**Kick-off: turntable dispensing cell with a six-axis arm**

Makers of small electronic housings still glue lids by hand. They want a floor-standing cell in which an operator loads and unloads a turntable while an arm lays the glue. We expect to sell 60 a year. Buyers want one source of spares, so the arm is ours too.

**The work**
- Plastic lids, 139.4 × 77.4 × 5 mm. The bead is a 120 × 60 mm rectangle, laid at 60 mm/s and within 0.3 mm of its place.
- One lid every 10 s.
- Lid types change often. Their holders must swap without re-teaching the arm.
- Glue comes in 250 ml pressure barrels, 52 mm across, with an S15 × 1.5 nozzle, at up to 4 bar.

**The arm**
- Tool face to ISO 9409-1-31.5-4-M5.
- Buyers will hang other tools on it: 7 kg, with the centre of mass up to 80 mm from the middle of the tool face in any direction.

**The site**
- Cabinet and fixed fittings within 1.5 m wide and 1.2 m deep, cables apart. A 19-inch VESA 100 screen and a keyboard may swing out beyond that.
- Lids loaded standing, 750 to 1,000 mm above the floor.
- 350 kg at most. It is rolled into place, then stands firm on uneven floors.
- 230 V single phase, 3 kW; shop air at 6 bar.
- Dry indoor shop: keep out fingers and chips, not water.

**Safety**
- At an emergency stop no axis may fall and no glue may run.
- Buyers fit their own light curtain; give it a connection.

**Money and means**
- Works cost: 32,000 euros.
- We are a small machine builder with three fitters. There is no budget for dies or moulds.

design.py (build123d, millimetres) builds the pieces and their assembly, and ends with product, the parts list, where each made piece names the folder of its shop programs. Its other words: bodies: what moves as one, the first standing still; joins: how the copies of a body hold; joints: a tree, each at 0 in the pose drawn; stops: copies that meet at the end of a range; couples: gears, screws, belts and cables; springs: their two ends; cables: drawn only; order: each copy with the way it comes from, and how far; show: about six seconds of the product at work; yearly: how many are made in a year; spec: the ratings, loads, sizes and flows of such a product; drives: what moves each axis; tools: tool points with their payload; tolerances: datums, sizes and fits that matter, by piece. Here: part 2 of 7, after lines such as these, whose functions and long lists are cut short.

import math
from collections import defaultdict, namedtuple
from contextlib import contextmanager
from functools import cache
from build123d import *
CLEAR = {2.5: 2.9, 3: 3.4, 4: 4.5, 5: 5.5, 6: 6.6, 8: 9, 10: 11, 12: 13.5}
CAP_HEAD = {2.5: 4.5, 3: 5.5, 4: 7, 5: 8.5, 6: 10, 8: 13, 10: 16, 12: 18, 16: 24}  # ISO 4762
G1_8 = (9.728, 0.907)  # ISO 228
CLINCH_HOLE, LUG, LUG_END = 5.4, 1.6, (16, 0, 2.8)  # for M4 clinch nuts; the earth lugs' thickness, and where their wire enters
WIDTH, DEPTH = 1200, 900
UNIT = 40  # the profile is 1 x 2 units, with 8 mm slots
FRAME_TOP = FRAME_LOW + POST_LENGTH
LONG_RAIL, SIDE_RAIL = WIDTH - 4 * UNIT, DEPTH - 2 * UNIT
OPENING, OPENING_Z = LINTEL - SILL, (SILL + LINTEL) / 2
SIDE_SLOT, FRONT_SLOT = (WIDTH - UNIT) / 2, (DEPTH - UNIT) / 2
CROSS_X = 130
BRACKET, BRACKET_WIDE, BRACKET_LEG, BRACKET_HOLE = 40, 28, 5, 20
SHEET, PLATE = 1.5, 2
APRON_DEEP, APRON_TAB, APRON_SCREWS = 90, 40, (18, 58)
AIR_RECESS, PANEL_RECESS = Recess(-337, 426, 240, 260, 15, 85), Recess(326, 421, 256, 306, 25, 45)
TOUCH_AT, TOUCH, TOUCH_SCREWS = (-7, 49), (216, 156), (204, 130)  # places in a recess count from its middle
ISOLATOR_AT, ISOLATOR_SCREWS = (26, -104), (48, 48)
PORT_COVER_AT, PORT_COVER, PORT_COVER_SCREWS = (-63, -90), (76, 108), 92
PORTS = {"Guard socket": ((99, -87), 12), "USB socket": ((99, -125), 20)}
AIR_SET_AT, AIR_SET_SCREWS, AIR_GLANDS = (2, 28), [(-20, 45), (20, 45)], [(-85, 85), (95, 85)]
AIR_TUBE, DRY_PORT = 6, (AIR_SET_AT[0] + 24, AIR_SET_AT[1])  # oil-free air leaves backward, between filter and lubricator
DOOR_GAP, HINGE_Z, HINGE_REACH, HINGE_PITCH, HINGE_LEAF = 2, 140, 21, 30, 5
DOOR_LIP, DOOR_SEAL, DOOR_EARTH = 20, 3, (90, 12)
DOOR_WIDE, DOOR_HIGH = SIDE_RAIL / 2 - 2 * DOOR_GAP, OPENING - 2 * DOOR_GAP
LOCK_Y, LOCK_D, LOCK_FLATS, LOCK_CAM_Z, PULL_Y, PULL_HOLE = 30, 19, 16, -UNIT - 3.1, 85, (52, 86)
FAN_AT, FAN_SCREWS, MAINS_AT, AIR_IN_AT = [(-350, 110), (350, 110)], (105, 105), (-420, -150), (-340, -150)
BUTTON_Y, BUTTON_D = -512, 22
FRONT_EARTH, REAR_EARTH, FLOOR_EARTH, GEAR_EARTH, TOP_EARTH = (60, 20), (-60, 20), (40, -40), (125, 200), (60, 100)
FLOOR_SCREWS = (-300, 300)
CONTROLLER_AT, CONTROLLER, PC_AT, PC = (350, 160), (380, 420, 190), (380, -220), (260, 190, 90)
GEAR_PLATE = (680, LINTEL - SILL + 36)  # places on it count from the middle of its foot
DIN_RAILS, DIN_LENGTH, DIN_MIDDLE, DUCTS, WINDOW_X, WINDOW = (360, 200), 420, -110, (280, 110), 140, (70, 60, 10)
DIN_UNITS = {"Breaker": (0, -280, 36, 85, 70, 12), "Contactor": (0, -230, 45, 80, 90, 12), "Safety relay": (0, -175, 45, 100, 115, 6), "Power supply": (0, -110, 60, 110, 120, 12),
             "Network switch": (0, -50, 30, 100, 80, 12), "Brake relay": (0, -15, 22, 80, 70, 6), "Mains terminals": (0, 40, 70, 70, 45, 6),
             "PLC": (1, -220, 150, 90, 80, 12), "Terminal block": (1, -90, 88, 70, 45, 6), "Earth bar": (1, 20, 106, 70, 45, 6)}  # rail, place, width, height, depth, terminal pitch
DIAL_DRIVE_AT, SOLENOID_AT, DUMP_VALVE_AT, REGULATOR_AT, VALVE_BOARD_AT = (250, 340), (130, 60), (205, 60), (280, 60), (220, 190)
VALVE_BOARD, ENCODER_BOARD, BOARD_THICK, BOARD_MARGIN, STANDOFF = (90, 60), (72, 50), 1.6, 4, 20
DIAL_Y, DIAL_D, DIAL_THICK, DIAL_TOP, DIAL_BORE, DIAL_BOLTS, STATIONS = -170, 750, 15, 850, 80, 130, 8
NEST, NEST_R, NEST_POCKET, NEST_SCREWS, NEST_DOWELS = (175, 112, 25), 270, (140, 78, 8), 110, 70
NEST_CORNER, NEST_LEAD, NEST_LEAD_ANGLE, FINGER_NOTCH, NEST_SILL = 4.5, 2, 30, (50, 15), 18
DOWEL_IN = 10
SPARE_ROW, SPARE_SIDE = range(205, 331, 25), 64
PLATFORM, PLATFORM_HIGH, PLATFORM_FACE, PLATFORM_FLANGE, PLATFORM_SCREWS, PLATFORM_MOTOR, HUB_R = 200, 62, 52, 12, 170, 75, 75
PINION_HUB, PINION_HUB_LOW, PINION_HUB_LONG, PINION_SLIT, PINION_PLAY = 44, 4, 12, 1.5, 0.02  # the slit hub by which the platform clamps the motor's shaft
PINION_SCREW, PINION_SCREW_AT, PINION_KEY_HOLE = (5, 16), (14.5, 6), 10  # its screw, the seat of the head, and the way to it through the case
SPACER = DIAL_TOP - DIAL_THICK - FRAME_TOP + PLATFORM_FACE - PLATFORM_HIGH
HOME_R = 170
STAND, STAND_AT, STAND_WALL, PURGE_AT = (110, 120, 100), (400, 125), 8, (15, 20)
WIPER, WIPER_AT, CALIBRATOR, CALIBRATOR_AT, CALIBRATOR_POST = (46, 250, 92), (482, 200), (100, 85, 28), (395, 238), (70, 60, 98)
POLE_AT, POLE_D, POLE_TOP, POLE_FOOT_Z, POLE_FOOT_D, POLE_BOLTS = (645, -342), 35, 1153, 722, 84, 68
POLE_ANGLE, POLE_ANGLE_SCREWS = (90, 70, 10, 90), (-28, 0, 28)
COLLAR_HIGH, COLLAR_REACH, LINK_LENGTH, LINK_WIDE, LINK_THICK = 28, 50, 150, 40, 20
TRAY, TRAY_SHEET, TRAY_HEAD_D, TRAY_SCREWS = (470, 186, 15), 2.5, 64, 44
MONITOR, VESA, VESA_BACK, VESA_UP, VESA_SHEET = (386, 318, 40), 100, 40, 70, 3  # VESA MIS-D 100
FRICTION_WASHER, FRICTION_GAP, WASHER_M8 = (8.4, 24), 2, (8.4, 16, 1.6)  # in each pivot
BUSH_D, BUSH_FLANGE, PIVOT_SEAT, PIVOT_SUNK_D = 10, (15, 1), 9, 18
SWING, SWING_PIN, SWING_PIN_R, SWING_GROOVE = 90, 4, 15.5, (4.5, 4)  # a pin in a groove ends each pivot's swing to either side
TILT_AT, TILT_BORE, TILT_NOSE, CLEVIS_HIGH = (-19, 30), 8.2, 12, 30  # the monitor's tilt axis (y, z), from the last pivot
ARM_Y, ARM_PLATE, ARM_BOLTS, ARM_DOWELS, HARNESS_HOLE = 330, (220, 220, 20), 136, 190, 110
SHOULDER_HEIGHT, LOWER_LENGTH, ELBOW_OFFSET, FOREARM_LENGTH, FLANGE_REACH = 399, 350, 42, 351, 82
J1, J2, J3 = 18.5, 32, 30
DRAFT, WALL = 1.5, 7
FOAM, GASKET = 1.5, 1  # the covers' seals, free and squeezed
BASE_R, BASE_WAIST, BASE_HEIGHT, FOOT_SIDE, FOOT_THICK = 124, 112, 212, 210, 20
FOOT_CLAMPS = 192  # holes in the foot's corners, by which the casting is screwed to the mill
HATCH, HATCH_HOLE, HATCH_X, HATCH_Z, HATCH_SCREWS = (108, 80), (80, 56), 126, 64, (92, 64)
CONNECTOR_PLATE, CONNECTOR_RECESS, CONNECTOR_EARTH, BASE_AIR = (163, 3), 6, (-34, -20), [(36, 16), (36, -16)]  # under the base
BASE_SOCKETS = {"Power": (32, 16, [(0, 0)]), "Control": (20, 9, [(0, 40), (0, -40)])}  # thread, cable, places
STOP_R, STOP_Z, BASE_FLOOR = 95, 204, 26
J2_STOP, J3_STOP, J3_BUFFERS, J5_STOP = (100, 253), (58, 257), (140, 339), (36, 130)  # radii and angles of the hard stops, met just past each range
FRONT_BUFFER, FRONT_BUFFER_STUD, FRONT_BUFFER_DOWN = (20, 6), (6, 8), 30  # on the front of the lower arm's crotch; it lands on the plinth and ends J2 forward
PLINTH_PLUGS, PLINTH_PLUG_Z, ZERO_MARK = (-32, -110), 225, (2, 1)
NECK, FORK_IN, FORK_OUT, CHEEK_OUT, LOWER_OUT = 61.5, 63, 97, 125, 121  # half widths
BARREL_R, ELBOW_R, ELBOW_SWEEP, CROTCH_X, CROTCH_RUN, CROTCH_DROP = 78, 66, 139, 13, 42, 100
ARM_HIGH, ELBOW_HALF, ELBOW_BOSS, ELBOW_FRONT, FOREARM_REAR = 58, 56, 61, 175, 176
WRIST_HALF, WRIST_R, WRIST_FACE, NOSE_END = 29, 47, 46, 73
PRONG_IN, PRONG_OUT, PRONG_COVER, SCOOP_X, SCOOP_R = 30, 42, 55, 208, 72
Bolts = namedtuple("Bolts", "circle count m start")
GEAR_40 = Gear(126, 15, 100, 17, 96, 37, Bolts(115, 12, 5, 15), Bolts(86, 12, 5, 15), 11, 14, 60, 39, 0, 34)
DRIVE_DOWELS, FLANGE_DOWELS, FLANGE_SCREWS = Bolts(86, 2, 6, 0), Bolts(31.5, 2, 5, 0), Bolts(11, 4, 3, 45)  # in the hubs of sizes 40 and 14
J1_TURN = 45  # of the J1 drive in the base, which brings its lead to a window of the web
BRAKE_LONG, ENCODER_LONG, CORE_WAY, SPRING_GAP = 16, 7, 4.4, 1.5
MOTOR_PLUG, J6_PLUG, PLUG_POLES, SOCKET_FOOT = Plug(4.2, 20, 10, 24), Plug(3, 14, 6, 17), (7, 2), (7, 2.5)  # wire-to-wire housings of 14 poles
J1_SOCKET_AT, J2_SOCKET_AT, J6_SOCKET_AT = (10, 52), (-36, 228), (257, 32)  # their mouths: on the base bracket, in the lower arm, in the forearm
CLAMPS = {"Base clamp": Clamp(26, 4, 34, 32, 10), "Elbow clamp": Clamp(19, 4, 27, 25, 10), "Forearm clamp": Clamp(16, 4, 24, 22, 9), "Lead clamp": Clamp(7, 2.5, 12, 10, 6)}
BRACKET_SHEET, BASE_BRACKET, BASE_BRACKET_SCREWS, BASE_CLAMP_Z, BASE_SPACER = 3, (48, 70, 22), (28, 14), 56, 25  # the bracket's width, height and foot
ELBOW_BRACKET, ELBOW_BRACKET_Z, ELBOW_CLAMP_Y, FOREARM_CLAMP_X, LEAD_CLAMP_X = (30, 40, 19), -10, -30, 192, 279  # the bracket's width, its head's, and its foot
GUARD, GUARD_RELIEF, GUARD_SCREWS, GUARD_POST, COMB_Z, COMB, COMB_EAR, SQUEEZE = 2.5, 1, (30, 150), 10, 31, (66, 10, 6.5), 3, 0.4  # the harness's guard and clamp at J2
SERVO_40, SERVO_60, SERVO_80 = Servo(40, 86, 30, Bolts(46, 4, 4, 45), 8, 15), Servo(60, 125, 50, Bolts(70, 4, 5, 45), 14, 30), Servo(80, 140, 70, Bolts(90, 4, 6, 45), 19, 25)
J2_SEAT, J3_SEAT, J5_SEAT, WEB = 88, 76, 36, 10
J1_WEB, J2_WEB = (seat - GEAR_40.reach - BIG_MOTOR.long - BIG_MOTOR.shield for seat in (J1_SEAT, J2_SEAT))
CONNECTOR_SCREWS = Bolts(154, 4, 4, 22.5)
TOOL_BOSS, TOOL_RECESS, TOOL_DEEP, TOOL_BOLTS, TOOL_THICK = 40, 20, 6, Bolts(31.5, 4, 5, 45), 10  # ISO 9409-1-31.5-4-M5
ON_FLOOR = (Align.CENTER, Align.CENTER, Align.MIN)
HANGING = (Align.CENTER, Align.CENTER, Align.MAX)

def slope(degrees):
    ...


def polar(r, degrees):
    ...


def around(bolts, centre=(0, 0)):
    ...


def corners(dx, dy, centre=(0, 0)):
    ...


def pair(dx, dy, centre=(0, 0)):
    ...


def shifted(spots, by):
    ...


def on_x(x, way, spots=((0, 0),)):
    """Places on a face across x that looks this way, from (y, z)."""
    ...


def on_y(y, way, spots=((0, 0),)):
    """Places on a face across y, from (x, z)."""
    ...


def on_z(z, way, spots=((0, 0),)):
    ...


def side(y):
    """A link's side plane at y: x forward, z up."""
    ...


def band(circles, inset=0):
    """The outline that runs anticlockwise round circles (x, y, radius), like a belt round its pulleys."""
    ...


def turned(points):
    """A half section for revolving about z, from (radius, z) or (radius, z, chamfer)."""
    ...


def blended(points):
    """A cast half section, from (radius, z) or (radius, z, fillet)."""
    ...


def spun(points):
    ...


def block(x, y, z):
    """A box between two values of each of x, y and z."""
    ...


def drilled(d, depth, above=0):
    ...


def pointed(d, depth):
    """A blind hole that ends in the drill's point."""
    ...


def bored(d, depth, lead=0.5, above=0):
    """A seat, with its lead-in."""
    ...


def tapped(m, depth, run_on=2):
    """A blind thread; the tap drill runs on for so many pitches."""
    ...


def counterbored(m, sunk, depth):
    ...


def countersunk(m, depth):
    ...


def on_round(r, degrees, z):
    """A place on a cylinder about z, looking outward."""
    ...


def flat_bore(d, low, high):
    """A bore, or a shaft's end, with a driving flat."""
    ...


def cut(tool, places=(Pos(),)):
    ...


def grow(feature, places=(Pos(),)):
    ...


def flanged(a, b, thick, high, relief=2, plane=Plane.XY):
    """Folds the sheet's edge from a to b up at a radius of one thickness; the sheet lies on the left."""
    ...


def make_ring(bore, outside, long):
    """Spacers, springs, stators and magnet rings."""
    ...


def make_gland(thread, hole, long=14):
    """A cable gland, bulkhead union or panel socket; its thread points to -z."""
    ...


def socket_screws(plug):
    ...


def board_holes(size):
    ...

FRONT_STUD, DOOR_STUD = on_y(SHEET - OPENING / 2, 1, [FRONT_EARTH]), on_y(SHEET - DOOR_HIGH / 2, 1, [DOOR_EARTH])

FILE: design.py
def recess_wall(recess):
    """A strip rolled round the opening, with its seam at the top."""
    with BuildPart() as wall:
        with BuildSketch():
            RectangleRounded(recess.wide + 2 * SHEET, recess.high + 2 * SHEET, recess.corner + SHEET)
            RectangleRounded(recess.wide, recess.high, recess.corner, mode=Mode.SUBTRACT)
            with Locations((0, recess.high / 2)):
                Rectangle(0.4, 10, mode=Mode.SUBTRACT)
        extrude(amount=recess.deep - SHEET)
    return wall.part


def make_air_recess_wall():
    return recess_wall(AIR_RECESS)


def make_panel_recess_wall():
    return recess_wall(PANEL_RECESS)


def recess_back(recess):
    """Its seen face is on top."""
    with BuildPart() as back:
        with BuildSketch():
            RectangleRounded(recess.wide + 12, recess.high + 12, recess.corner + 6)
        extrude(amount=PLATE)
    return back.part


def make_air_recess_back():
    with BuildPart() as back:
        add(recess_back(AIR_RECESS))
        cut(drilled(CLINCH_HOLE, PLATE), on_z(PLATE, 1, shifted(AIR_SET_SCREWS, AIR_SET_AT)))
        cut(drilled(10, PLATE), on_z(PLATE, 1, [*AIR_GLANDS, DRY_PORT]))
    return back.part


def make_panel_recess_back():
    with BuildPart() as back:
        add(recess_back(PANEL_RECESS))
        with BuildSketch():
            with Locations(TOUCH_AT):
                RectangleRounded(TOUCH[0] - 24, TOUCH[1] - 18, 2)
            with Locations(PORT_COVER_AT):
                RectangleRounded(PORT_COVER[0] - 24, PORT_COVER[1] - 36, 4)
        extrude(amount=PLATE, mode=Mode.SUBTRACT)
        for d, spots in ((CLEAR[4], corners(*TOUCH_SCREWS, TOUCH_AT)), (46, [ISOLATOR_AT]), (CLEAR[4], corners(*ISOLATOR_SCREWS, ISOLATOR_AT)), (CLINCH_HOLE, pair(0, PORT_COVER_SCREWS, PORT_COVER_AT)), *[(d + 0.5, [at]) for at, d in PORTS.values()]):
            cut(drilled(d, PLATE), on_z(PLATE, 1, spots))
    return back.part


def make_port_cover():
    with BuildPart() as cover:
        with BuildSketch():
            RectangleRounded(*PORT_COVER, 2)
        extrude(amount=SHEET)
        cut(drilled(CLEAR[4], SHEET), on_z(SHEET, 1, pair(0, PORT_COVER_SCREWS)))
    return cover.part


def make_apron():
    x, high = LONG_RAIL / 2, 2 * UNIT
    with BuildPart() as apron:
        add(block((-x, x), (-high, 0), (0, SHEET)))
        flanged((3.5 - x, -high), (x - 3.5, -high), SHEET, APRON_DEEP - 0.5, 0)
        for way in (1, -1):
            low, top = (3.5 - high, 0)[::way]
            flanged((way * x, low), (way * x, top), SHEET, APRON_DEEP, 0)
            cut(block((way * (x - 3.5), way * x), (-high, 3.5 - high), (0, SHEET)))
            wall = Plane((way * (x - SHEET), 0, 0), x_dir=(0, way, 0), z_dir=(way, 0, 0))
            flanged((way * top, APRON_DEEP), (way * low, APRON_DEEP), SHEET, APRON_TAB, 0, wall)
            cut(drilled(CLEAR[5], SHEET), on_z(APRON_DEEP, 1, [(way * (x + UNIT / 2), at - high) for at in APRON_SCREWS]))
    return apron.part


def hinge_screws(x):
    return [(x, way * HINGE_Z + dz) for way in (1, -1) for dz in (HINGE_PITCH / 2, -HINGE_PITCH / 2)]


DOOR_LOCK, DOOR_PULL = SIDE_RAIL / 2 - LOCK_Y, SIDE_RAIL / 2 - PULL_Y  # from the post


@cache
def make_door():
    """x counts from the post that it hangs on."""
    x0, x1, y = DOOR_GAP, DOOR_GAP + DOOR_WIDE, DOOR_HIGH / 2
    with BuildPart() as door:
        add(block((x0, x1), (-y, y), (0, SHEET)))
        flanged((BRACKET + 8, -y), (x1 - 4, -y), SHEET, DOOR_LIP)
        flanged((x1 - 4, y), (BRACKET + 8, y), SHEET, DOOR_LIP)
        flanged((x1, 8 - y), (x1, y - 8), SHEET, UNIT - DOOR_SEAL + 1)  # its edge sinks into the strike's foam
        cut(drilled(CLEAR[5], SHEET), on_z(SHEET, 1, hinge_screws(HINGE_REACH + 1)))
        cut(drilled(5, SHEET), DOOR_STUD)
        with BuildSketch():
            with Locations((DOOR_LOCK, 0)):
                Circle(LOCK_D / 2 + 0.2)
                Rectangle(2 * LOCK_D, LOCK_FLATS + 0.4, mode=Mode.INTERSECT)
            with Locations((DOOR_PULL, 0)):
                RectangleRounded(*PULL_HOLE, 2)
        extrude(amount=SHEET, mode=Mode.SUBTRACT)
    return door.part


def hinge_leaf(way, knuckles):
    """The pin is the y axis; the leaves lie on z = -HINGE_LEAF."""
    with BuildPart() as leaf:
        add(block((way * 5.3, way * 31), (-27, 27), (-HINGE_LEAF, 0)))
        for low, high in knuckles:
            grow(drilled(9.6, high - low), on_y(high, 1))
            add(block((0, way * 6), (low, high), (-4.8, 0)))
        cut(countersunk(5, HINGE_LEAF), on_z(0, 1, pair(0, HINGE_PITCH, (way * HINGE_REACH, 0))))
    return leaf.part


@cache
def make_frame_leaf():
    with BuildPart() as leaf:
        add(hinge_leaf(-1, [(-27, -13), (13, 27)]))
        grow(drilled(5, 26), on_y(13, 1))
    return leaf.part


@cache
def make_door_leaf():
    with BuildPart() as leaf:
        add(hinge_leaf(1, [(-12.9, 12.9)]))
        cut(drilled(5.1, 30), on_y(15, 1))
    return leaf.part


@cache
def make_door_pull():
    (wide, high), lip = PULL_HOLE, 7
    with BuildPart() as pull:
        with BuildSketch():
            RectangleRounded(wide + 2 * lip, high + 2 * lip, 4)
        extrude(amount=3)
        with BuildSketch():
            RectangleRounded(wide - 0.2, high - 0.2, 2)
        extrude(amount=-20)
        with BuildSketch(Plane.YZ):  # barbs
            for way in (1, -1):
                Polygon(*[(way * (high / 2 - 1), -SHEET), (way * (high / 2 + 0.4), -SHEET), (way * (high / 2 - 1), -8)][::way], align=None)
        extrude(amount=6, both=True)
        with BuildSketch(Plane.XY.offset(3)):
            RectangleRounded(wide - 16, high - 14, 3)
        extrude(amount=-21, mode=Mode.SUBTRACT)
        cut(block((2 - wide / 2, wide / 2 - 2), (1.7 - high / 2, high / 2 - 1.7), (-18, 0)))
    return pull.part


@cache
def make_lock_body():
    with BuildPart() as body:
        revolve(turned([(6.1, 3), (11.5, 3, 1), (11.5, 0), (LOCK_D / 2, 0), (LOCK_D / 2, -UNIT - 3), (4.1, -UNIT - 3), (4.1, -20), (6.1, -20)]), Axis.Z)
        cut(block((-10, 10), (LOCK_FLATS / 2, 10), (-UNIT - 3, 0)), [Pos(), Rot(0, 0, 180)])
    return body.part


@cache
def make_lock_barrel():
    with BuildPart() as barrel:
        revolve(turned([(0, 3), (6, 3), (6, -19.9), (4, -19.9), (4, LOCK_CAM_Z), (0, LOCK_CAM_Z)]), Axis.Z)
        add(flat_bore(8, LOCK_CAM_Z - 2.4, LOCK_CAM_Z))
        cut(block((-4, 4), (-0.8, 0.8), (3, -5)))
        cut(drilled(4, 10), on_z(LOCK_CAM_Z - 2.4, -1))
    return barrel.part


@cache
def make_lock_cam():
    with BuildPart() as cam:
        with BuildSketch(Plane.XY.offset(LOCK_CAM_Z)):
            with Locations((9, 0)):
                SlotOverall(32, 14)
        extrude(amount=-2.5)
        with BuildSketch(Plane.YZ.offset(8)):  # ramps of 17 degrees draw the door in
            for way in (1, -1):
                Polygon(*[(way * y, LOCK_CAM_Z + z) for y, z in ((2, 0), (7, -1.5), (7, 0))][::way], align=None)
        extrude(amount=20, mode=Mode.SUBTRACT)
        cut(flat_bore(8.1, LOCK_CAM_Z - 2.5, LOCK_CAM_Z))
    return cam.part


@cache
def make_door_strike():
    with BuildPart() as strike:
        with BuildSketch():
            RectangleRounded(30, OPENING + 1.8 * UNIT, 3)
        extrude(amount=3)
        cut(drilled(CLEAR[5], 3), on_z(3, 1, pair(0, OPENING + UNIT)))
    return strike.part


@cache
def make_door_seal():
    with BuildPart() as strip:
        Box(20, OPENING - 10, DOOR_SEAL, align=HANGING)
    return strip.part


def feet_of(size):
    return corners(size[0] - 60, size[1] + 16)


def sockets_of(size):
    return [(30 - size[0] / 2, way * (size[1] / 2 - 40)) for way in (-1, 0, 1)]


FLOOR_NUTS = shifted(feet_of(CONTROLLER), CONTROLLER_AT) + shifted(feet_of(PC), PC_AT)


def make_floor():
    long, wide = 2 * SIDE_SLOT - 6, SIDE_RAIL - 8
    with BuildPart() as floor:
        with BuildSketch():
            Rectangle(long, wide)
            with Locations(*corners(long, wide)):  # clear of the brackets
                RectangleRounded(40, 2 * BRACKET, 4, mode=Mode.SUBTRACT)
            with Locations(*pair(long, 0)):  # and of the door strikes
                RectangleRounded(52, 34, 1, mode=Mode.SUBTRACT)
        extrude(amount=PLATE)
        cut(drilled(CLEAR[5], PLATE), on_z(PLATE, 1, [(sx * CROSS_X, at) for sx in (1, -1) for at in FLOOR_SCREWS]))
        cut(drilled(CLINCH_HOLE, PLATE), on_z(PLATE, 1, FLOOR_NUTS))
        cut(drilled(5, PLATE), on_z(PLATE, 1, [FLOOR_EARTH]))
    return floor.part


def din_screws(z):
    return pair(DIN_LENGTH - 24, 0, (DIN_MIDDLE, z))


GEAR_UNITS = {"Dial drive": (DIAL_DRIVE_AT, (60, 160, 170)), "Solenoid valve": (SOLENOID_AT, (28, 70, 36)), "Dump valve": (DUMP_VALVE_AT, (28, 70, 36)), "Precision regulator": (REGULATOR_AT, (50, 60, 56))}
GEAR_NUTS = [(-x, y) for x, y in [p for z in DIN_RAILS + DUCTS for p in din_screws(z)] + [p for at, size in GEAR_UNITS.values() for p in pair(0, size[1] + 14, at)]]
GEAR_STANDOFFS = [(-x, y) for x, y in shifted(board_holes(VALVE_BOARD), VALVE_BOARD_AT)]


def make_electrical_plate():
    """The gear is on its underside."""
    wide, high = GEAR_PLATE
    with BuildPart() as plate:
        add(block((-wide / 2, wide / 2), (0, high), (0, PLATE)))
        flanged((-wide / 2, 0), (wide / 2, 0), PLATE, 36, 0)
        cut(drilled(CLEAR[5], PLATE), on_y(0, -1, [(at, UNIT / 2 + PLATE) for at in FLOOR_SCREWS]) + on_z(PLATE, 1, [(at, OPENING + UNIT / 2 - PLATE) for at in FLOOR_SCREWS]))
        cut(drilled(CLINCH_HOLE, PLATE), on_z(PLATE, 1, GEAR_NUTS))
        cut(drilled(5, PLATE), on_z(PLATE, 1, [(-GEAR_EARTH[0], GEAR_EARTH[1])]))
        cut(drilled(4.2, PLATE), on_z(PLATE, 1, GEAR_STANDOFFS))
        with BuildSketch():  # the cables' window
            with Locations((-WINDOW_X, DUCTS[0])):
                RectangleRounded(*WINDOW)
        extrude(amount=PLATE, mode=Mode.SUBTRACT)
    return plate.part


@cache
def make_din_rail():
    """EN 60715, 35 x 7.5."""
    half = [(13.5, 0), (13.5, 6.5), (17.5, 6.5), (17.5, 7.5), (12.5, 7.5), (12.5, 1)]
    with BuildPart() as rail:
        with BuildSketch(Plane.YZ):
            Polygon(*half, *[(-y, z) for y, z in half[::-1]], align=None)
        extrude(amount=DIN_LENGTH / 2, both=True)
        cut(drilled(CLEAR[4], 1), on_z(1, 1, pair(DIN_LENGTH - 24, 0)))
    return rail.part


@cache
def make_duct():
    with BuildPart() as duct:
        add(block((-DIN_LENGTH / 2, DIN_LENGTH / 2), (-15, 15), (0, 40)))
        cut(block((-DIN_LENGTH / 2, DIN_LENGTH / 2), (-13, 13), (2, 40)))
        cut(block((-4, 4), (-15, 15), (8, 40)), [Pos(x, 0) for x in range(-180, 181, 30)])
        cut(drilled(CLEAR[4], 2), on_z(2, 1, pair(DIN_LENGTH - 24, 0)))
    return duct.part


def make_din_unit(name):
    wide, high, deep, pitch = DIN_UNITS[name][2:]
    with BuildPart() as unit:
        add(block((-wide / 2, wide / 2), (-high / 2, high / 2), (4, deep * 0.7)))
        add(block((-wide / 2, wide / 2), (-22, 22), (4, deep)))
        cut(block((-wide / 2, wide / 2), (-17.5, 17.5), (6.5, 7.5)))
        cut(block((-wide / 2, wide / 2), (-16.9, 16.9), (4, 7.5)))
        cut(drilled(4, 3), on_z(deep * 0.7, 1, [(x, way * (high / 2 + 22) / 2) for way in (1, -1) for x in range(8 - wide // 2, wide // 2 - 4, pitch)]))
    return unit.part


def make_gear_unit(name):
    wide, high, deep = GEAR_UNITS[name][1]
    with BuildPart() as unit:
        add(block((-wide / 2, wide / 2), (-high / 2, high / 2), (0, deep)))
        add(block((-10, 10), (-high / 2 - 13, high / 2 + 13), (0, 3)))
        cut(drilled(CLEAR[4], 3), on_z(3, 1, pair(0, high + 14)))
        grow(drilled(wide * 0.6, 10), on_z(deep + 10, 1))
    return unit.part


def make_case(size):
    """Controller or computer, on two mounting ears, with vents toward the doors and sockets on top."""
    long, wide, high = size
    with BuildPart() as case:
        add(block((-long / 2, long / 2), (-wide / 2, wide / 2), (0, high)))
        add(block((10 - long / 2, long / 2 - 10), (-wide / 2 - 16, wide / 2 + 16), (0, 2)))
        cut(drilled(CLEAR[4], 2), on_z(2, 1, feet_of(size)))
        cut(block((-3, 0), (10 - wide / 2, -10), (-2, 2)), [Pos(long / 2, 0, z) for z in range(20, high - 10, 14)])
        grow(drilled(30, 8), on_z(high + 8, 1, sockets_of(size)))
    return case.part


@cache
def make_fan():
    with BuildPart() as fan:
        with BuildSketch():
            RectangleRounded(120, 120, 6)
            Circle(57, mode=Mode.SUBTRACT)
        extrude(amount=38)
        add(drilled(50, 30).moved(Pos(0, 0, 36)))
        with Locations((0, 0, 33)), PolarLocations(41, 7):
            Box(36, 26, 3, rotation=(12, 0, 0))
        cut(drilled(4, 12), on_z(0, -1, corners(*FAN_SCREWS)))
    return fan.part


@cache
def make_fan_filter():
    with BuildPart() as grille:
        with BuildSketch():
            RectangleRounded(124, 124, 6)
        extrude(amount=8)
        cut(block((-44, 44), (-2.5, 2.5), (0, 8)), [Pos(0, y) for y in range(-40, 41, 10)])
        cut(drilled(CLEAR[4], 8), on_z(8, 1, corners(*FAN_SCREWS)))
    return grille.part


@cache
def make_button(mushroom=False):
    """IEC 60947-5-1, 22 mm."""
    cap = [(0, 36), (17, 36, 3), (17, 26), (12, 24), (12, 12), (14.5, 12)] if mushroom else [(0, 24), (14.5, 24, 2)]
    with BuildPart() as button:
        revolve(turned([*cap, (14.5, 0), (BUTTON_D / 2, 0), (BUTTON_D / 2, -16), (9, -16), (9, -52), (0, -52)]), Axis.Z)
    return button.part


def make_touch_panel():
    with BuildPart() as panel:
        with BuildSketch():
            RectangleRounded(*TOUCH, 4)
        extrude(amount=7)
        with BuildSketch():
            RectangleRounded(TOUCH[0] - 25, TOUCH[1] - 19, 2)
        extrude(amount=-32)
        cut(block((-66, 66), (-48, 48), (4, 7)))
        cut(drilled(4, 5), on_z(0, -1, corners(*TOUCH_SCREWS)))
    return panel.part


def make_screen(wide, high):
    with BuildPart() as screen:
        Box(wide, high, 1, align=ON_FLOOR)
    return screen.part


def make_isolator():
    with BuildPart() as switch:
        with BuildSketch():
            RectangleRounded(66, 66, 4)
        extrude(amount=12)
        add(drilled(45, 60))
        cut(spun([(0, 12), (4.1, 12), (4.1, 0), (8.1, 0), (8.1, -10.1), (0, -10.1)]))
        cut(drilled(4, 8), on_z(0, -1, corners(*ISOLATOR_SCREWS)))
    return switch.part


def make_isolator_knob():
    with BuildPart() as knob:
        revolve(turned([(0, -10), (8, -10), (8, -0.1), (4, -0.1), (4, 12.1), (31, 12.1), (31, 22, 3), (0, 22)]), Axis.Z)
        with BuildSketch(Plane.XY.offset(22)):
            SlotOverall(60, 14, rotation=90)
        extrude(amount=20, taper=5)
    return knob.part


AIR_SET_OUT = 32  # the bowls' axes, from the recess's back


def make_air_set():
    """Filter-regulator and lubricator on their bracket, with an elbow at each end and a branch between them."""
    port = AIR_TUBE / 2 + 0.1
    with BuildPart() as unit:
        add(block((-28, 28), (22, 53), (0, 2)))
        add(block((-20, 20), (22, 24), (0, AIR_SET_OUT + 18)))
        cut(drilled(CLEAR[4], 2), on_z(2, 1, AIR_SET_SCREWS))
        bowl = [(20, -22), (17, -24), (17, -82, 5), (4, -82), (4, -94), (0, -94)]
        grow(spun([(0, 62), (15, 62, 2), (16, 32), (12, 32), (12, 24), (19, 20), (20, -22), *bowl[1:]]), on_y(0, 1, [(0, AIR_SET_OUT)]))
        grow(spun([(0, 44), (7, 44, 2), (8, 18), (19, 16), *bowl[:2], (17, -88, 6), (0, -88)]), on_y(0, 1, [(48, AIR_SET_OUT)]))
        for x in (0, 48):
            add(block((x - 20.5, x + 20.5), (-18, 14), (AIR_SET_OUT - 20.5, AIR_SET_OUT + 20.5)))
        grow(drilled(16, 184), on_x(95, 1, [(0, AIR_SET_OUT)]))
        for x, _ in shifted(AIR_GLANDS, (-AIR_SET_AT[0], 0)):
            grow(spun([(port, 26), (7, 26), (7, 20), (8.5, 20), (8.5, -10, 3), (0, -10), (0, 12), (port, 12)]), on_y(0, 1, [(x, AIR_SET_OUT)]))
        grow(spun([(port, 2), (5.5, 2), (5.5, 11), (3, 11), (3, AIR_SET_OUT), (0, AIR_SET_OUT), (0, 10), (port, 10)]), [Pos(DRY_PORT[0] - AIR_SET_AT[0], 0)])
        cut(drilled(G1_8[0], 8), on_z(AIR_SET_OUT + 20.5, 1, [(0, -4)]))
    return unit.part


INLET_STEM = on_y(-14, -1, [(0, 19)])[0]


def make_air_inlet():
    """A hand valve through the panel, with a push-in port at each end; shut, it vents the cell."""
    port = AIR_TUBE + 0.2
    with BuildPart() as valve:
        add(make_gland(12, port))
        add(block((-12, 12), (-14, 12), (3, 40)))
        cut(drilled(port, 10), on_z(40, 1))
        cut(spun([(0, 0), (3.1, 0), (3.1, -4), (6.1, -4), (6.1, -20.1), (0, -20.1)]), [INLET_STEM])
    return valve.part


def make_inlet_knob():
    """Its eye takes a padlock."""
    with BuildPart() as knob:
        revolve(turned([(0, -20), (6, -20), (6, -4.1), (3, -4.1), (3, 0.1), (11, 0.1), (11, 5, 1), (0, 5)]), Axis.Z)
        with BuildSketch(Plane.XY.offset(5)):
            SlotOverall(22, 6, rotation=90)
        extrude(amount=12)
        cut(drilled(6, 6), on_x(3, 1, [(0, 11)]))
    return knob.part


def make_gauge():
    with BuildPart() as gauge:
        revolve(turned([(0, -7), (G1_8[0] / 2, -7), (G1_8[0] / 2, 0), (7, 0), (7, 8), (22, 8, 2), (22, 28, 1), (19, 28), (19, 26), (0, 26)]), Axis.Z)
        cut(block((14, 18), (-0.4, 0.4), (25.7, 26)), [Rot(0, 0, a) for a in range(-45, 226, 27)])
        grow(block((-3, 15), (-0.6, 0.6), (26, 27)), [Rot(0, 0, 60)])
    return gauge.part


# ================================================================ dial and needle service

DIAL_RING, DIAL_DOWELS = Bolts(DIAL_BOLTS, 6, 8, 30), pair(DIAL_BOLTS, 0)
SPACER_PIN = DIAL_DOWELS[:1]  # spigots centre the spacer and the dial, so their pins only clock them; the platform's takes one
PINION_SCREW_SEAT = on_y(PINION_SCREW_AT[1], 1, [(PINION_SCREW_AT[0], PINION_HUB_LOW + PINION_HUB_LONG / 2)])[0]
DIAL_TAPS = pair(NEST_SCREWS, 0, (NEST_R, 0)) + [(r, way * SPARE_SIDE) for r in SPARE_ROW for way in (1, -1)]


def stations():
    return [Rot(0, 0, 360 * k / STATIONS) for k in range(STATIONS)]


def make_dial():
    """Faced on both sides, so that the eight nests run at one height under the needle."""
    with BuildPart() as dial:
        revolve(turned([(DIAL_BORE / 2, 0), (DIAL_D / 2, 0), (DIAL_D / 2, DIAL_THICK, 1), (DIAL_BORE / 2, DIAL_THICK, 0.5)]), Axis.Z)
        cut(counterbored(8, 9, DIAL_THICK), on_z(DIAL_THICK, 1, around(DIAL_RING)))
        cut(drilled(6, DIAL_THICK), on_z(DIAL_THICK, 1, DIAL_DOWELS))
        for hole, spots in ((drilled(5, DIAL_THICK), DIAL_TAPS), (pointed(6, DOWEL_IN + 0.5), pair(NEST_DOWELS, 0, (NEST_R, 0)))):
            cut(hole, [turn * at for turn in stations() for at in on_z(DIAL_THICK, 1, spots)])
        cut(tapped(8, 10), on_z(0, -1, [(-HOME_R, 0)]))  # for the home flag
    return dial.part

def make_dial_spacer():
    with BuildPart() as spacer:
        revolve(turned([(50, 0, 0.5), (HUB_R, 0, 0.5), (HUB_R, SPACER, 0.5), (DIAL_BORE / 2 - 0.02, SPACER), (DIAL_BORE / 2 - 0.02, SPACER + 5, 0.5), (36, SPACER + 5), (36, 4), (50, 4)]), Axis.Z)
        cut(drilled(CLEAR[8], SPACER), on_z(SPACER, 1, around(DIAL_RING)))
        cut(pointed(6, DOWEL_IN + 0.5), on_z(SPACER, 1, DIAL_DOWELS) + on_z(0, -1, SPACER_PIN))
    return spacer.part


def make_platform_case():
    with BuildPart() as case:
        with BuildSketch(Plane.XY.offset(PLATFORM_FACE)):
            RectangleRounded(PLATFORM, PLATFORM, 10)
        extrude(amount=-PLATFORM_FLANGE)
        add(drilled(PLATFORM - 6, PLATFORM_FACE).moved(Pos(0, 0, PLATFORM_FACE)))
        cut(spun([(0, 0), (38, 0), (38, 26), (84, 26), (84, 43), (82, 45), (84, 47), (84, PLATFORM_HIGH), (0, PLATFORM_HIGH)]))
        add(block((-42, 42), (PLATFORM_MOTOR, PLATFORM_MOTOR + 42), (0, 26)))
        cut(spun([(0, 0), (SERVO_80.pilot / 2, 0), (SERVO_80.pilot / 2, 3), (15.1, 3), (15.1, 27), (0, 27)]), [Pos(0, PLATFORM_MOTOR)])
        cut(drilled(PINION_HUB + 2, PINION_HUB_LOW + PINION_HUB_LONG + 1), on_z(0, -1, [(0, PLATFORM_MOTOR)]))
        cut(drilled(PINION_KEY_HOLE, 0, PINION_HUB), [Pos(0, PLATFORM_MOTOR) * PINION_SCREW_SEAT])
        cut(drilled(6, 14), on_z(0, -1, around(SERVO_80.bolts, (0, PLATFORM_MOTOR))))
        cut(drilled(CLEAR[8], PLATFORM_FLANGE), on_z(PLATFORM_FACE, 1, corners(PLATFORM_SCREWS, PLATFORM_SCREWS)))
    return case.part


def make_platform_table():
    with BuildPart() as table:
        revolve(turned([(37.5, 26.5), (PLATFORM_MOTOR - 4.1, 26.5), (PLATFORM_MOTOR - 4.1, 41), (83.9, 41), (83.9, 43), (81.9, 45), (83.9, 47), (83.9, PLATFORM_FACE - 1), (HUB_R, PLATFORM_FACE - 1),
                        (HUB_R, PLATFORM_HIGH, 0.5), (49.98, PLATFORM_HIGH), (49.98, PLATFORM_HIGH + 3, 0.5), (37.5, PLATFORM_HIGH + 3)]), Axis.Z)
        cut(drilled(8, 21), on_z(PLATFORM_HIGH, 1, around(DIAL_RING)))
        cut(drilled(6, DOWEL_IN + 1), on_z(PLATFORM_HIGH, 1, DIAL_DOWELS))
    return table.part


def make_platform_pinion():
    """The motor's shaft slides into its hub, which is slit along the flat and half across; one screw draws the slit shut."""
    r, low, high, bore, m = PINION_HUB / 2, PINION_HUB_LOW, PINION_HUB_LOW + PINION_HUB_LONG, SERVO_80.shaft + PINION_PLAY, PINION_SCREW[0]
    with BuildPart() as pinion:
        revolve(turned([(0, low), (r, low), (r, high), (15, high), (15, 26), (4, 26), (4, 40), (0, 40)]), Axis.Z)
        cut(flat_bore(bore, low, SERVO_80.stub + 0.2))
        cut(spun([(0, low), (bore / 2 + 0.5, low), (0, low + bore / 2 + 0.5)]))  # lead-in
        cut(block((0, r), (-PINION_SLIT / 2, PINION_SLIT / 2), (low, high)))
        cut(block((0, r), (-r, r), (high, high + PINION_SLIT)))
        cut(counterbored(m, r, r + PINION_SCREW_AT[1]), [PINION_SCREW_SEAT * Pos(0, 0, r)])
        cut(drilled(m, PINION_HUB), [PINION_SCREW_SEAT])
    return pinion.part


def make_home_sensor():
    with BuildPart() as sensor:
        revolve(turned([(0, -25), (6, -25), (6, 72), (5.2, 72), (5.2, 80, 0.5), (0, 80)]), Axis.Z)
    return sensor.part


@cache
def make_nest():
    (long, wide, high), (pocket_long, pocket_wide, deep) = NEST, NEST_POCKET
    with BuildPart() as nest:
        Box(long, wide, high, align=ON_FLOOR)
        with BuildSketch(Plane.XY.offset(high)):
            RectangleRounded(pocket_long, pocket_wide, NEST_CORNER)
        extrude(amount=-deep, mode=Mode.SUBTRACT)
        with BuildSketch(Plane.XY.offset(high - NEST_LEAD)):  # lead-in
            RectangleRounded(pocket_long, pocket_wide, NEST_CORNER)
        extrude(amount=NEST_LEAD, taper=-NEST_LEAD_ANGLE, mode=Mode.SUBTRACT)
        with BuildSketch(Plane.XY.offset(high)):  # the long sides are lowered for the fingers
            Rectangle(pocket_long - 24, wide)
        extrude(amount=-4, mode=Mode.SUBTRACT)
        with BuildSketch(Plane.XY.offset(high)):
            RectangleRounded(FINGER_NOTCH[0], pocket_wide + 2 * FINGER_NOTCH[1], NEST_CORNER)
        extrude(amount=-deep - 5, mode=Mode.SUBTRACT)
        with BuildSketch(Plane.XY.offset(high)):
            Rectangle(FINGER_NOTCH[0], wide)
        extrude(amount=NEST_SILL - high, mode=Mode.SUBTRACT)
        cut(counterbored(5, 6, high - deep), on_z(high - deep, 1, pair(NEST_SCREWS, 0)))
        cut(drilled(6, high), on_z(high, 1, pair(NEST_DOWELS, 0)))
    return nest.part


@cache
def make_workpiece():
    with BuildPart() as part:
        with BuildSketch():
            RectangleRounded(NEST_POCKET[0] - 0.6, NEST_POCKET[1] - 0.6, 5)
        extrude(amount=5)
        cut(drilled(10, 1), on_z(5, 1, [(45, 0)]))
    return part.part


def make_service_stand():
    """A length of box section, open to the front."""
    wide, long, high = STAND
    with BuildPart() as stand:
        with BuildSketch(Plane.XZ):
            with Locations((0, high / 2)):
                RectangleRounded(wide, high, 2)
                RectangleRounded(wide - 2 * STAND_WALL, high - 2 * STAND_WALL, 2, mode=Mode.SUBTRACT)
        extrude(amount=long / 2, both=True)
        cut(drilled(5, STAND_WALL), on_z(0, -1, pair(0, 90)))
        cut(drilled(24, STAND_WALL), on_z(high, 1, [PURGE_AT]))  # for the purge cup
    return stand.part


def make_purge_cup():
    with BuildPart() as cup:
        revolve(turned([(0, -50), (10, -50), (11.8, 0), (16, 0), (16, 2), (10.8, 2), (9, -49), (0, -49)]), Axis.Z)
    return cup.part


def make_calibrator_post():
    wide, long, high = CALIBRATOR_POST
    with BuildPart() as post:
        Box(wide, long, high, align=ON_FLOOR)
        cut(tapped(5, 12), on_z(0, -1, pair(40, 0)))
        cut(tapped(4, 10), on_z(high, 1, pair(58, 48)))
    return post.part


def make_calibrator():
    """Two crossed light beams in its well find the needle's tip."""
    with BuildPart() as unit:
        with BuildSketch():
            RectangleRounded(*CALIBRATOR[:2], 3)
        extrude(amount=CALIBRATOR[2])
        cut(drilled(44, 22), on_z(CALIBRATOR[2], 1))
        cut(counterbored(4, 18, CALIBRATOR[2]), on_z(CALIBRATOR[2], 1, pair(58, 48)))
    return unit.part


def make_wiper():
    wide, long, high = WIPER
    with BuildPart() as unit:
        with BuildSketch():
            RectangleRounded(wide, long, 3)
        extrude(amount=high)
        cut(block((-6, 6), (-90, -30), (high - 14, high)))
        grow(drilled(30, 8), on_z(high + 8, 1, [(0, 20), (0, 80)]))
        cut(drilled(5, 12), on_z(0, -1, pair(0, 200)))
        with BuildSketch(side(-long / 2)):  # the door of its tape, and the door's knob
            with Locations((-6, high / 2)):
                RectangleRounded(wide - 18, high - 24, 2)
                RectangleRounded(wide - 20, high - 26, 1, mode=Mode.SUBTRACT)
        extrude(amount=-1, mode=Mode.SUBTRACT)
        grow(drilled(6, 3), on_y(-long / 2 - 3, -1, [(2, high - 22)]))
    return unit.part


# ================================================================ console

POLE_RING = Bolts(POLE_BOLTS, 4, 6, 45)
POLE_BRACKET_HOLES = [(y, FRAME_TOP - 1.5 * UNIT - POLE_FOOT_Z) for y in POLE_ANGLE_SCREWS]


def make_pole_bracket():
    """A length of angle; the pole's axis is the z axis, its top z = 0."""
    leg, drop, thick, wide = POLE_ANGLE
    back = WIDTH / 2 - POLE_AT[0]
    with BuildPart() as bracket:
        add(block((back, back + leg), (-wide / 2, wide / 2), (-thick, 0)))
        add(block((back, back + thick), (-wide / 2, wide / 2), (-drop, 0)))
        cut(drilled(6, thick), on_z(0, 1, around(POLE_RING)))
        cut(drilled(CLEAR[8], thick), on_x(back + thick, 1, POLE_BRACKET_HOLES))
    return bracket.part


def make_pole_foot():
    with BuildPart() as foot:
        revolve(turned([(14, 0), (POLE_FOOT_D / 2, 0, 0.5), (POLE_FOOT_D / 2, 9, 1), (27, 9), (24, 38, 1), (POLE_D / 2 + 0.1, 38, 1), (POLE_D / 2 + 0.1, 8), (14, 8)]), Axis.Z)
        cut(drilled(CLEAR[6], 9), on_z(9, 1, around(POLE_RING)))
    return foot.part


def make_pole():
    return make_ring(POLE_D - 4, POLE_D, POLE_TOP - POLE_FOOT_Z - 10)


def make_pole_cap():
    rib, root = POLE_D / 2 - 1.96, POLE_D / 2 - 3
    ribs = [p for z in (-1, -5, -9) for p in ((root, z), (rib, z), (rib, z - 2), (root, z - 3))]
    with BuildPart() as cap:
        revolve(turned([(0, 2), (POLE_D / 2, 2, 1), (POLE_D / 2, 0), (root, 0), *ribs, (root - 1.5, -12), (root - 1.5, 0), (0, 0)]), Axis.Z)
    return cap.part


COLLAR_EAR = 30


@cache
def make_collar():
    with BuildPart() as collar:
        with BuildSketch() as outline:
            add(band([(0, 0, POLE_D / 2 + 6), (COLLAR_REACH, 0, LINK_WIDE / 2 - 2)]))
            with Locations((0, COLLAR_EAR - 3)):
                RectangleRounded(26, 22, 3)
            fillet(outline.vertices().filter_by(lambda v: abs(abs(v.X) - 13) < 0.01 and 18 < v.Y < 24), 5.5)
            Circle(POLE_D / 2 + 0.05, mode=Mode.SUBTRACT)
            with Locations((0, COLLAR_EAR)):
                Rectangle(2, 30, mode=Mode.SUBTRACT)
        extrude(amount=COLLAR_HIGH)
        cut(drilled(8, COLLAR_HIGH), on_z(COLLAR_HIGH, 1, [(COLLAR_REACH, 0)]))
        cut(drilled(20, COLLAR_HIGH - LINK_THICK), on_z(0, -1, [(COLLAR_REACH, 0)]))  # for the lock nut
        cut(drilled(SWING_PIN, COLLAR_HIGH), on_z(COLLAR_HIGH, 1, [(COLLAR_REACH - SWING_PIN_R, 0)]))
        cut(drilled(CLEAR[6], 13), on_x(13, 1, [(COLLAR_EAR, COLLAR_HIGH / 2)]))
        cut(drilled(6, 13), on_x(-13, -1, [(COLLAR_EAR, COLLAR_HIGH / 2)]))
    return collar.part


def pivot_seat(high):
    """For the bush, the screw's head, and the stop pin of the piece below."""
    wide, deep = SWING_GROOVE
    with BuildSketch() as groove:
        SlotArc(Edge.make_circle(SWING_PIN_R, start_angle=180 - SWING, end_angle=180 + SWING), wide)
    return [spun([(0, high), (PIVOT_SUNK_D / 2, high), (PIVOT_SUNK_D / 2, PIVOT_SEAT), (BUSH_D / 2, PIVOT_SEAT), (BUSH_D / 2, 0), (0, 0)]), Solid.extrude(groove.sketch.face(), (0, 0, deep))]


@cache
def make_link():
    with BuildPart() as link:
        with BuildSketch():
            add(band([(0, 0, LINK_WIDE / 2), (LINK_LENGTH / 2, -212, -198), (LINK_LENGTH, 0, LINK_WIDE / 2), (LINK_LENGTH / 2, 212, -198)]))
        extrude(amount=LINK_THICK)
        cut(pivot_seat(LINK_THICK))
        cut(drilled(8, LINK_THICK), on_z(LINK_THICK, 1, [(LINK_LENGTH, 0)]))
        cut(drilled(SWING_PIN, LINK_THICK), on_z(LINK_THICK, 1, [(LINK_LENGTH - SWING_PIN_R, 0)]))
    return link.part


TRAY_RING = Bolts(TRAY_SCREWS, 3, 4, 90)


def make_tray_head():
    with BuildPart() as head:
        revolve(turned([(0, 0), (TRAY_HEAD_D / 2 - 6, 0), (TRAY_HEAD_D / 2, 10), (TRAY_HEAD_D / 2, LINK_THICK, 0.5), (0, LINK_THICK)]), Axis.Z)
        cut(pivot_seat(LINK_THICK))
        cut(tapped(4, 9), on_z(LINK_THICK, 1, around(TRAY_RING)))
    return head.part


def make_tray():
    x, y, high, notch = TRAY[0] / 2, TRAY[1] / 2, TRAY[2], 2 * TRAY_SHEET + 0.5
    with BuildPart() as tray:
        add(block((-x, x), (-y, y), (0, TRAY_SHEET)))
        for way in (1, -1):
            flanged((way * (notch - x), -way * y), (way * (x - notch), -way * y), TRAY_SHEET, high, 0)
            flanged((way * x, way * (notch - y)), (way * x, way * (y - notch)), TRAY_SHEET, high, 0)
        cut(block((-notch, notch), (-notch, notch), (0, TRAY_SHEET)), on_z(0, 1, corners(2 * x, 2 * y)))
        cut(drilled(CLEAR[4], TRAY_SHEET), on_z(TRAY_SHEET, 1, around(TRAY_RING)))
        cut(drilled(CLEAR[8], TRAY_SHEET), on_z(TRAY_SHEET, 1))  # a key reaches the pivot's screw
    return tray.part


def make_keyboard():
    with BuildPart() as keyboard:
        with BuildSketch(Plane.YZ):
            Polygon((-76, 0), (76, 0), (76, 22), (64, 24), (-68, 15), (-76, 11), align=None)
        extrude(amount=172, both=True)
        cut(block((-40, 40), (-40, 40), (0, 3)), [Pos(50, 0)])
        with BuildSketch(Plane((0, -2, 19.5), x_dir=(1, 0, 0), z_dir=(0, -9, 132))):
            with Locations((-12, -50)):  # space bar
                Rectangle(113, 16)
            for row in range(6):
                with Locations((5 * (row % 2) - 2, 20 * row - 50)), GridLocations(19.5, 0, 16, 1):
                    Rectangle(16, 16)
        extrude(amount=6, taper=14)
    return keyboard.part


def make_mouse():
    with BuildPart() as mouse:
        for z, wide, long in ((0, 56, 96), (12, 60, 102), (25, 50, 86), (34, 22, 40)):
            with BuildSketch(Plane.XY.offset(z)):
                Ellipse(wide / 2, long / 2)
        loft()
        grow(drilled(18, 6), on_x(3, 1, [(24, 25)]))
    return mouse.part


CLEVIS_HALF, CLEVIS_REACH = LINK_WIDE / 2 + FRICTION_GAP + VESA_SHEET, VESA_BACK - VESA_SHEET + TILT_AT[0]


def make_tilt_block():
    """It swivels on the last link, with x along it; its nose's top edge and its face end the monitor's tilt."""
    out, up = -TILT_AT[0], TILT_AT[1]
    with BuildPart() as knuckle:
        with BuildSketch() as outline:
            with Locations((-LINK_WIDE / 2, 0)):
                Rectangle(LINK_WIDE / 2 + out + TILT_NOSE, LINK_WIDE, align=(Align.MIN, Align.CENTER))
            fillet(outline.vertices().group_by(Axis.X)[0], 12)
            fillet(outline.vertices().group_by(Axis.X)[-1], 2)
        extrude(amount=up + TILT_NOSE)
        cut(pivot_seat(up + TILT_NOSE))
        cut(drilled(TILT_BORE, LINK_WIDE), on_y(LINK_WIDE / 2, 1, [(out, up)]))
    return knuckle.part


def make_tilt_clevis():
    y, high = CLEVIS_HIGH / 2, CLEVIS_REACH + TILT_NOSE
    with BuildPart() as clevis:
        add(block((-CLEVIS_HALF, CLEVIS_HALF), (-y, y), (0, VESA_SHEET)))
        for way in (1, -1):
            flanged((way * CLEVIS_HALF, -way * y), (way * CLEVIS_HALF, way * y), VESA_SHEET, high, 0)
        chamfer(clevis.edges().filter_by(Axis.X).group_by(Axis.Z)[-1], 6)
        cut(drilled(WASHER_M8[0], 2 * CLEVIS_HALF), on_x(CLEVIS_HALF, 1, [(0, CLEVIS_REACH)]))
    return clevis.part


def make_vesa_bracket():
    """VESA MIS-D 100; the monitor is against its underside, and the clevis is welded on top."""
    with BuildPart() as bracket:
        with BuildSketch():
            RectangleRounded(VESA + 20, VESA + 20, 4)
        extrude(amount=VESA_SHEET)
        cut(drilled(CLEAR[4], VESA_SHEET), on_z(VESA_SHEET, 1, corners(VESA, VESA)))
    return bracket.part


def make_monitor():
    """Its back is z = 0."""
    wide, high, thick = MONITOR
    with BuildPart() as monitor:
        with BuildSketch():
            RectangleRounded(wide - 70, high - 70, 10)
        with BuildSketch(Plane.XY.offset(18)):
            RectangleRounded(wide - 10, high - 10, 5)
        loft()
        with BuildSketch(Plane.XY.offset(18)):
            RectangleRounded(wide, high, 5)
        extrude(amount=thick - 18)
        cut(block((18 - wide / 2, wide / 2 - 18), (18 - high / 2, high / 2 - 18), (thick - 4, thick)))
        grow(drilled(8, 2), on_z(thick + 1, 1, [(x - wide / 2, high / 2 - 9) for x in (26, 42, 58, 74)]))
        cut(drilled(4, 10), on_z(0, -1, corners(VESA, VESA)))
    return monitor.part


# ================================================================ the arm's links


def drafted(circles, half):
    """A link's outline drawn out to both sides of its parting, with draft."""
    lean = half * slope(DRAFT)
    return Solid.make_loft([(side(y) * band(circles, inset)).outer_wire() for y, inset in ((-half, lean), (0, 0), (half, lean))], ruled=True)


def slab(circles, y0, y1, inset=0):
    return Solid.extrude(side(y0) * band(circles, inset), (0, y1 - y0, 0))


def cushion(circles, low, high, lean, edge, wall=0):
    """A cover's body from y = low to high: its rim leans in, then rounds over into the flat. With a wall, the room inside."""
    depth, edge = high - wall - low, edge - wall / 2
    rows = [(0, 0), ((depth - edge) / 2, lean / 2), (depth - edge, lean), (depth - 0.5 * edge, lean + 0.35 * edge), (depth - 0.13 * edge, lean + 0.8 * edge), (depth, lean + 1.3 * edge)]
    return Solid.make_loft([(side(low + rise) * band(circles, wall + inset)).outer_wire() for rise, inset in rows])


def side_cover(outside, room, low, screws, m, seat):
    """A hollow cover with a column and a sunk seat at each screw; the columns' feet bear on the casting, and set the foam's squeeze."""
    with BuildPart() as cover:
        add(outside)
        cut(room.cut(*[at * drilled(3.4 * m, 40) for at in on_y(low + 39, 1, screws)]))
        grow(drilled(CAP_HEAD[m], GASKET), on_y(low, 1, screws))
        cut(counterbored(m, 30, 45), on_y(low + seat + 30, 1, screws))
    return cover.part


def gasket_for(face, screws, hole):
    """The rim that a cover stands on, as a flat ring."""
    with BuildPart() as gasket:
        add(Solid.extrude(face, (0, 0, FOAM)))
        cut(drilled(hole, FOAM), on_z(FOAM, 1, screws))
    return gasket.part


def rim_of(outside, inside, screws, boss):
    with BuildSketch() as rim:
        add(inside)
        with Locations(*screws):
            Circle(boss / 2, mode=Mode.SUBTRACT)
    return (outside - rim.sketch.face()).face()


J1_HUB_BOLTS, J1_DOWELS = (around(ring._replace(start=ring.start + J1_TURN)) for ring in (GEAR_40.hub_bolts, DRIVE_DOWELS))
CHEEK_FLOOR, LOWER_FLOOR = FORK_IN + 13, FORK_IN + WALL * 1.4  # of the pockets behind the covers
BASE_EARTHS = {angle: polar(DRIVE_DOWELS.circle / 2, angle) for angle in (J1_TURN - 90, J1_TURN - 30)}  # between the drive's screws
GUARD_AT, J2_MOTOR_END = [polar(DRIVE_DOWELS.circle / 2, angle) for angle in GUARD_SCREWS], J2_WEB - BRAKE_LONG - ENCODER_LONG
J2_SOCKET_PLACE, J6_SOCKET_PLACE = on_y(-LOWER_FLOOR, -1, [J2_SOCKET_AT])[0] * Rot(0, 0, -90), on_y(-J5_SEAT, -1, [J6_SOCKET_AT])[0]
FOREARM_SPACER = PRONG_IN - 1 - CLAMPS["Forearm clamp"].high // 2
LEAD_CLAMP_PLACE = on_y(-J5_SEAT, -1, [(LEAD_CLAMP_X, J6_SOCKET_AT[1])])[0] * Rot(0, 0, 90)
J2_STOP_AT, J3_STOP_AT = shifted([polar(*J2_STOP)], (0, SHOULDER_HEIGHT)), shifted([polar(*J3_STOP)], (0, LOWER_LENGTH))
J3_BUFFERS_AT, J5_STOP_AT = shifted([polar(J3_STOP[0], angle) for angle in J3_BUFFERS], (0, -ELBOW_OFFSET)), [(FOREARM_LENGTH - J5_STOP[0], 0)]
FRONT_BUFFER_AT = Pos(CROTCH_X, 0, LOWER_LENGTH - ELBOW_SWEEP) * Rot(0, math.degrees(math.atan2(CROTCH_DROP, CROTCH_RUN)), 0) * Pos(FRONT_BUFFER_DOWN, 0)
PLINTH_PLUGS_AT = [on_round(BASE_R - 0.5, angle, PLINTH_PLUG_Z) for angle in PLINTH_PLUGS]
ZERO_MARKS = {"Shoulder": on_x(BARREL_R, 1, [(-74, SHOULDER_HEIGHT)]),
              "Lower arm": on_x(BARREL_R - 50 * slope(DRAFT), 1, [(-50, 0)]) + on_x(ELBOW_R - 70 * slope(DRAFT), 1, [(-70, LOWER_LENGTH)]),
              "Elbow": on_y(-ELBOW_HALF, -1, [(ELBOW_R + 4, -ELBOW_OFFSET)]) + on_z(ARM_HIGH, 1, [(ELBOW_FRONT - 5, 0)]),
              "Forearm": on_z(ARM_HIGH, 1, [(FOREARM_REAR + 5, 0)]) + on_z(WRIST_R - 33 * slope(DRAFT), 1, [(FOREARM_LENGTH, -33)]),
              "Wrist": on_z(WRIST_R, 1, [(0, -24)]),
              "Nose cap": [on_round(WRIST_HALF, 22.5, NOSE_END - WRIST_FACE - 4)],
              "Tool flange": [on_round(TOOL_BOSS / 2, 180 + 22.5, -TOOL_THICK / 2)]}


@cache
def base_skin():
    half = FOOT_SIDE / 2
    with BuildPart() as skin:
        with BuildSketch(Plane.XZ):
            with BuildLine():
                flank = ThreePointArc((BASE_WAIST, 0), (BASE_WAIST + 7.5, BASE_HEIGHT / 2), (BASE_R, BASE_HEIGHT))
                Polyline(flank @ 1, (0, BASE_HEIGHT), (0, 0), flank @ 0)
            make_face()
        revolve(axis=Axis.Z)
        with BuildSketch(Plane.YZ):  # foot
            with Locations((0, FOOT_THICK / 2)):
                RectangleRounded(FOOT_SIDE + 4, FOOT_THICK + 8, 6)
        extrude(amount=half, both=True, taper=DRAFT)
        with BuildSketch(Plane.YZ.offset(-70)):  # pad of the hatch
            with Locations((0, HATCH_Z)):
                RectangleRounded(HATCH[0] + 6, HATCH[1] + 6, 10)
        extrude(amount=70 - HATCH_X, taper=DRAFT)
        x, y = polar(BASE_R + 3, J1)
        with BuildSketch(Plane.YZ.offset(x - 16)):
            with Locations((y, BASE_HEIGHT - 6)):
                RectangleRounded(16, 10, 3)
        extrude(amount=16, taper=2 * DRAFT)
        split(bisect_by=Plane.XY)
    return skin.part


def base_room():
    """The chambers under and over the motor's web, and the trough of the stop."""
    low, deck, top = J1_WEB - WEB, BASE_HEIGHT - 16, BASE_HEIGHT
    with BuildPart() as room:
        revolve(blended([(0, 0), (72, 0), (72, BASE_FLOOR), (98, BASE_FLOOR, 8), (103, low + 1, 6), (50, low + 1), (49, low), (36, low), (36, J1_WEB), (49, J1_WEB), (52, J1_WEB - 2), (104, J1_WEB - 2, 6),
                         (108, deck - 12, 8), (60, deck - 12, 6), (58, deck - 28), (45, deck - 28), (45, deck - 15), (52, deck - 15, 2.5), (52, deck), (66, deck, 3), (66, top), (0, top)]), Axis.Z)
        revolve(blended([(77, top), (79, deck, 3), (113, deck, 3), (115, top)]), Axis.Z)
        grow(drilled(38, 2 * WEB), on_z(J1_WEB + 4, 1, around(Bolts(152, 4, 0, J1_TURN))))  # windows in the web
        with BuildSketch(Plane.YZ.offset(-HATCH_X)):
            with Locations((0, HATCH_Z)):
                RectangleRounded(*HATCH_HOLE, 5)
        extrude(amount=50)
        cut(drilled(22, 22), on_z(STOP_Z, 1, [(-STOP_R, 0)]))  # boss of the stop
    return room.part


@cache
def base_casting():
    with BuildPart() as base:
        add(base_skin())
        cut(base_room())
    return base.part


def make_base():
    with BuildPart() as base:
        add(base_casting())
        cut(bored(140, 9), on_z(BASE_HEIGHT, 1))  # shaft seal
        cut(bored(GEAR_40.hub, 15), on_z(BASE_HEIGHT - 31, 1))
        cut(drilled(CLEAR[5], WEB), on_z(J1_WEB, 1, J1_HUB_BOLTS))
        cut(drilled(DRIVE_DOWELS.m, WEB), on_z(J1_WEB, 1, J1_DOWELS))
        cut(drilled(5, WEB), on_z(J1_WEB, 1, BASE_EARTHS.values()))
        cut(tapped(8, 14), on_z(STOP_Z, 1, [(-STOP_R, 0)]))
        cut(tapped(12, 18), on_z(0, -1, corners(ARM_BOLTS, ARM_BOLTS)))
        cut(drilled(8, DOWEL_IN + 1), on_z(0, -1, pair(0, ARM_DOWELS)))
        cut(drilled(CLEAR[6], FOOT_THICK + 5), on_z(0, -1, corners(FOOT_CLAMPS, FOOT_CLAMPS)))
        cut(drilled(CONNECTOR_PLATE[0] + 1, CONNECTOR_RECESS), on_z(0, -1))
        cut(tapped(4, 9), on_z(CONNECTOR_RECESS, -1, around(CONNECTOR_SCREWS)))
        cut(tapped(4, 9), on_x(-HATCH_X, -1, corners(*HATCH_SCREWS, (0, HATCH_Z))))
    return base.part


def make_hatch():
    with BuildPart() as hatch:
        with BuildSketch():
            RectangleRounded(*HATCH, 6)
        extrude(amount=PLATE)
        cut(drilled(CLEAR[4], PLATE), on_z(PLATE, 1, corners(*HATCH_SCREWS)))
        cut(drilled(4.2, PLATE), on_z(PLATE, 1, board_holes(ENCODER_BOARD)))
        cut(drilled(12.5, PLATE), on_z(PLATE, 1))  # brake release
    return hatch.part


def make_connector_plate():
    d, thick = CONNECTOR_PLATE
    with BuildPart() as plate:
        with BuildSketch():
            Circle(d / 2)
        extrude(amount=thick)
        cut(drilled(CLEAR[4], thick), on_z(thick, 1, around(CONNECTOR_SCREWS)))
        for thread, _, spots in BASE_SOCKETS.values():
            cut(drilled(thread + 0.5, thick), on_z(thick, 1, spots))
        cut(drilled(5, thick), on_z(thick, 1, [*BASE_AIR, CONNECTOR_EARTH]))
        cut(drilled(4, thick), on_z(thick, 1, BASE_BRACKET_AT))
    return plate.part


BASE_BRACKET_X = -CLAMPS["Base clamp"].high / 2 - BASE_SPACER
BASE_BRACKET_AT = pair(0, BASE_BRACKET_SCREWS[0], (BASE_BRACKET_X - BASE_BRACKET_SCREWS[1], 0))
J1_SOCKET_PLACE = Pos(-J1_SOCKET_AT[0], J1_SOCKET_AT[1], BRACKET_SHEET) * Rot(0, 0, 180)


def make_base_bracket():
    """It stands on its foot, with the harness's clamp on one face and the J1 socket on the other, toward the hatch."""
    wide, high, foot = BASE_BRACKET
    with BuildPart() as bracket:
        add(block((-wide / 2, wide / 2), (0, high), (0, BRACKET_SHEET)))
        fillet(bracket.edges().filter_by(Axis.Z).group_by(Axis.Y)[-1], 4)
        flanged((-wide / 2, 0), (wide / 2, 0), BRACKET_SHEET, foot, 0)
        cut(drilled(CLEAR[4], BRACKET_SHEET), on_y(0, -1, pair(BASE_BRACKET_SCREWS[0], 0, (0, BASE_BRACKET_SCREWS[1]))))
        cut(drilled(4, BRACKET_SHEET), on_z(BRACKET_SHEET, 1, pair(CLAMPS["Base clamp"].pitch, 0, (0, BASE_CLAMP_Z))))
        cut(drilled(3, BRACKET_SHEET), [J1_SOCKET_PLACE * Pos(*spot) for spot in socket_screws(MOTOR_PLUG)])
    return bracket.part


def make_hatch_gasket():
    with BuildSketch() as rim:
        RectangleRounded(*HATCH, 6)
        RectangleRounded(*HATCH_HOLE, 5, mode=Mode.SUBTRACT)
    return gasket_for(rim.sketch.face(), corners(*HATCH_SCREWS), 10)  # its holes hold the washers on which the hatch bears
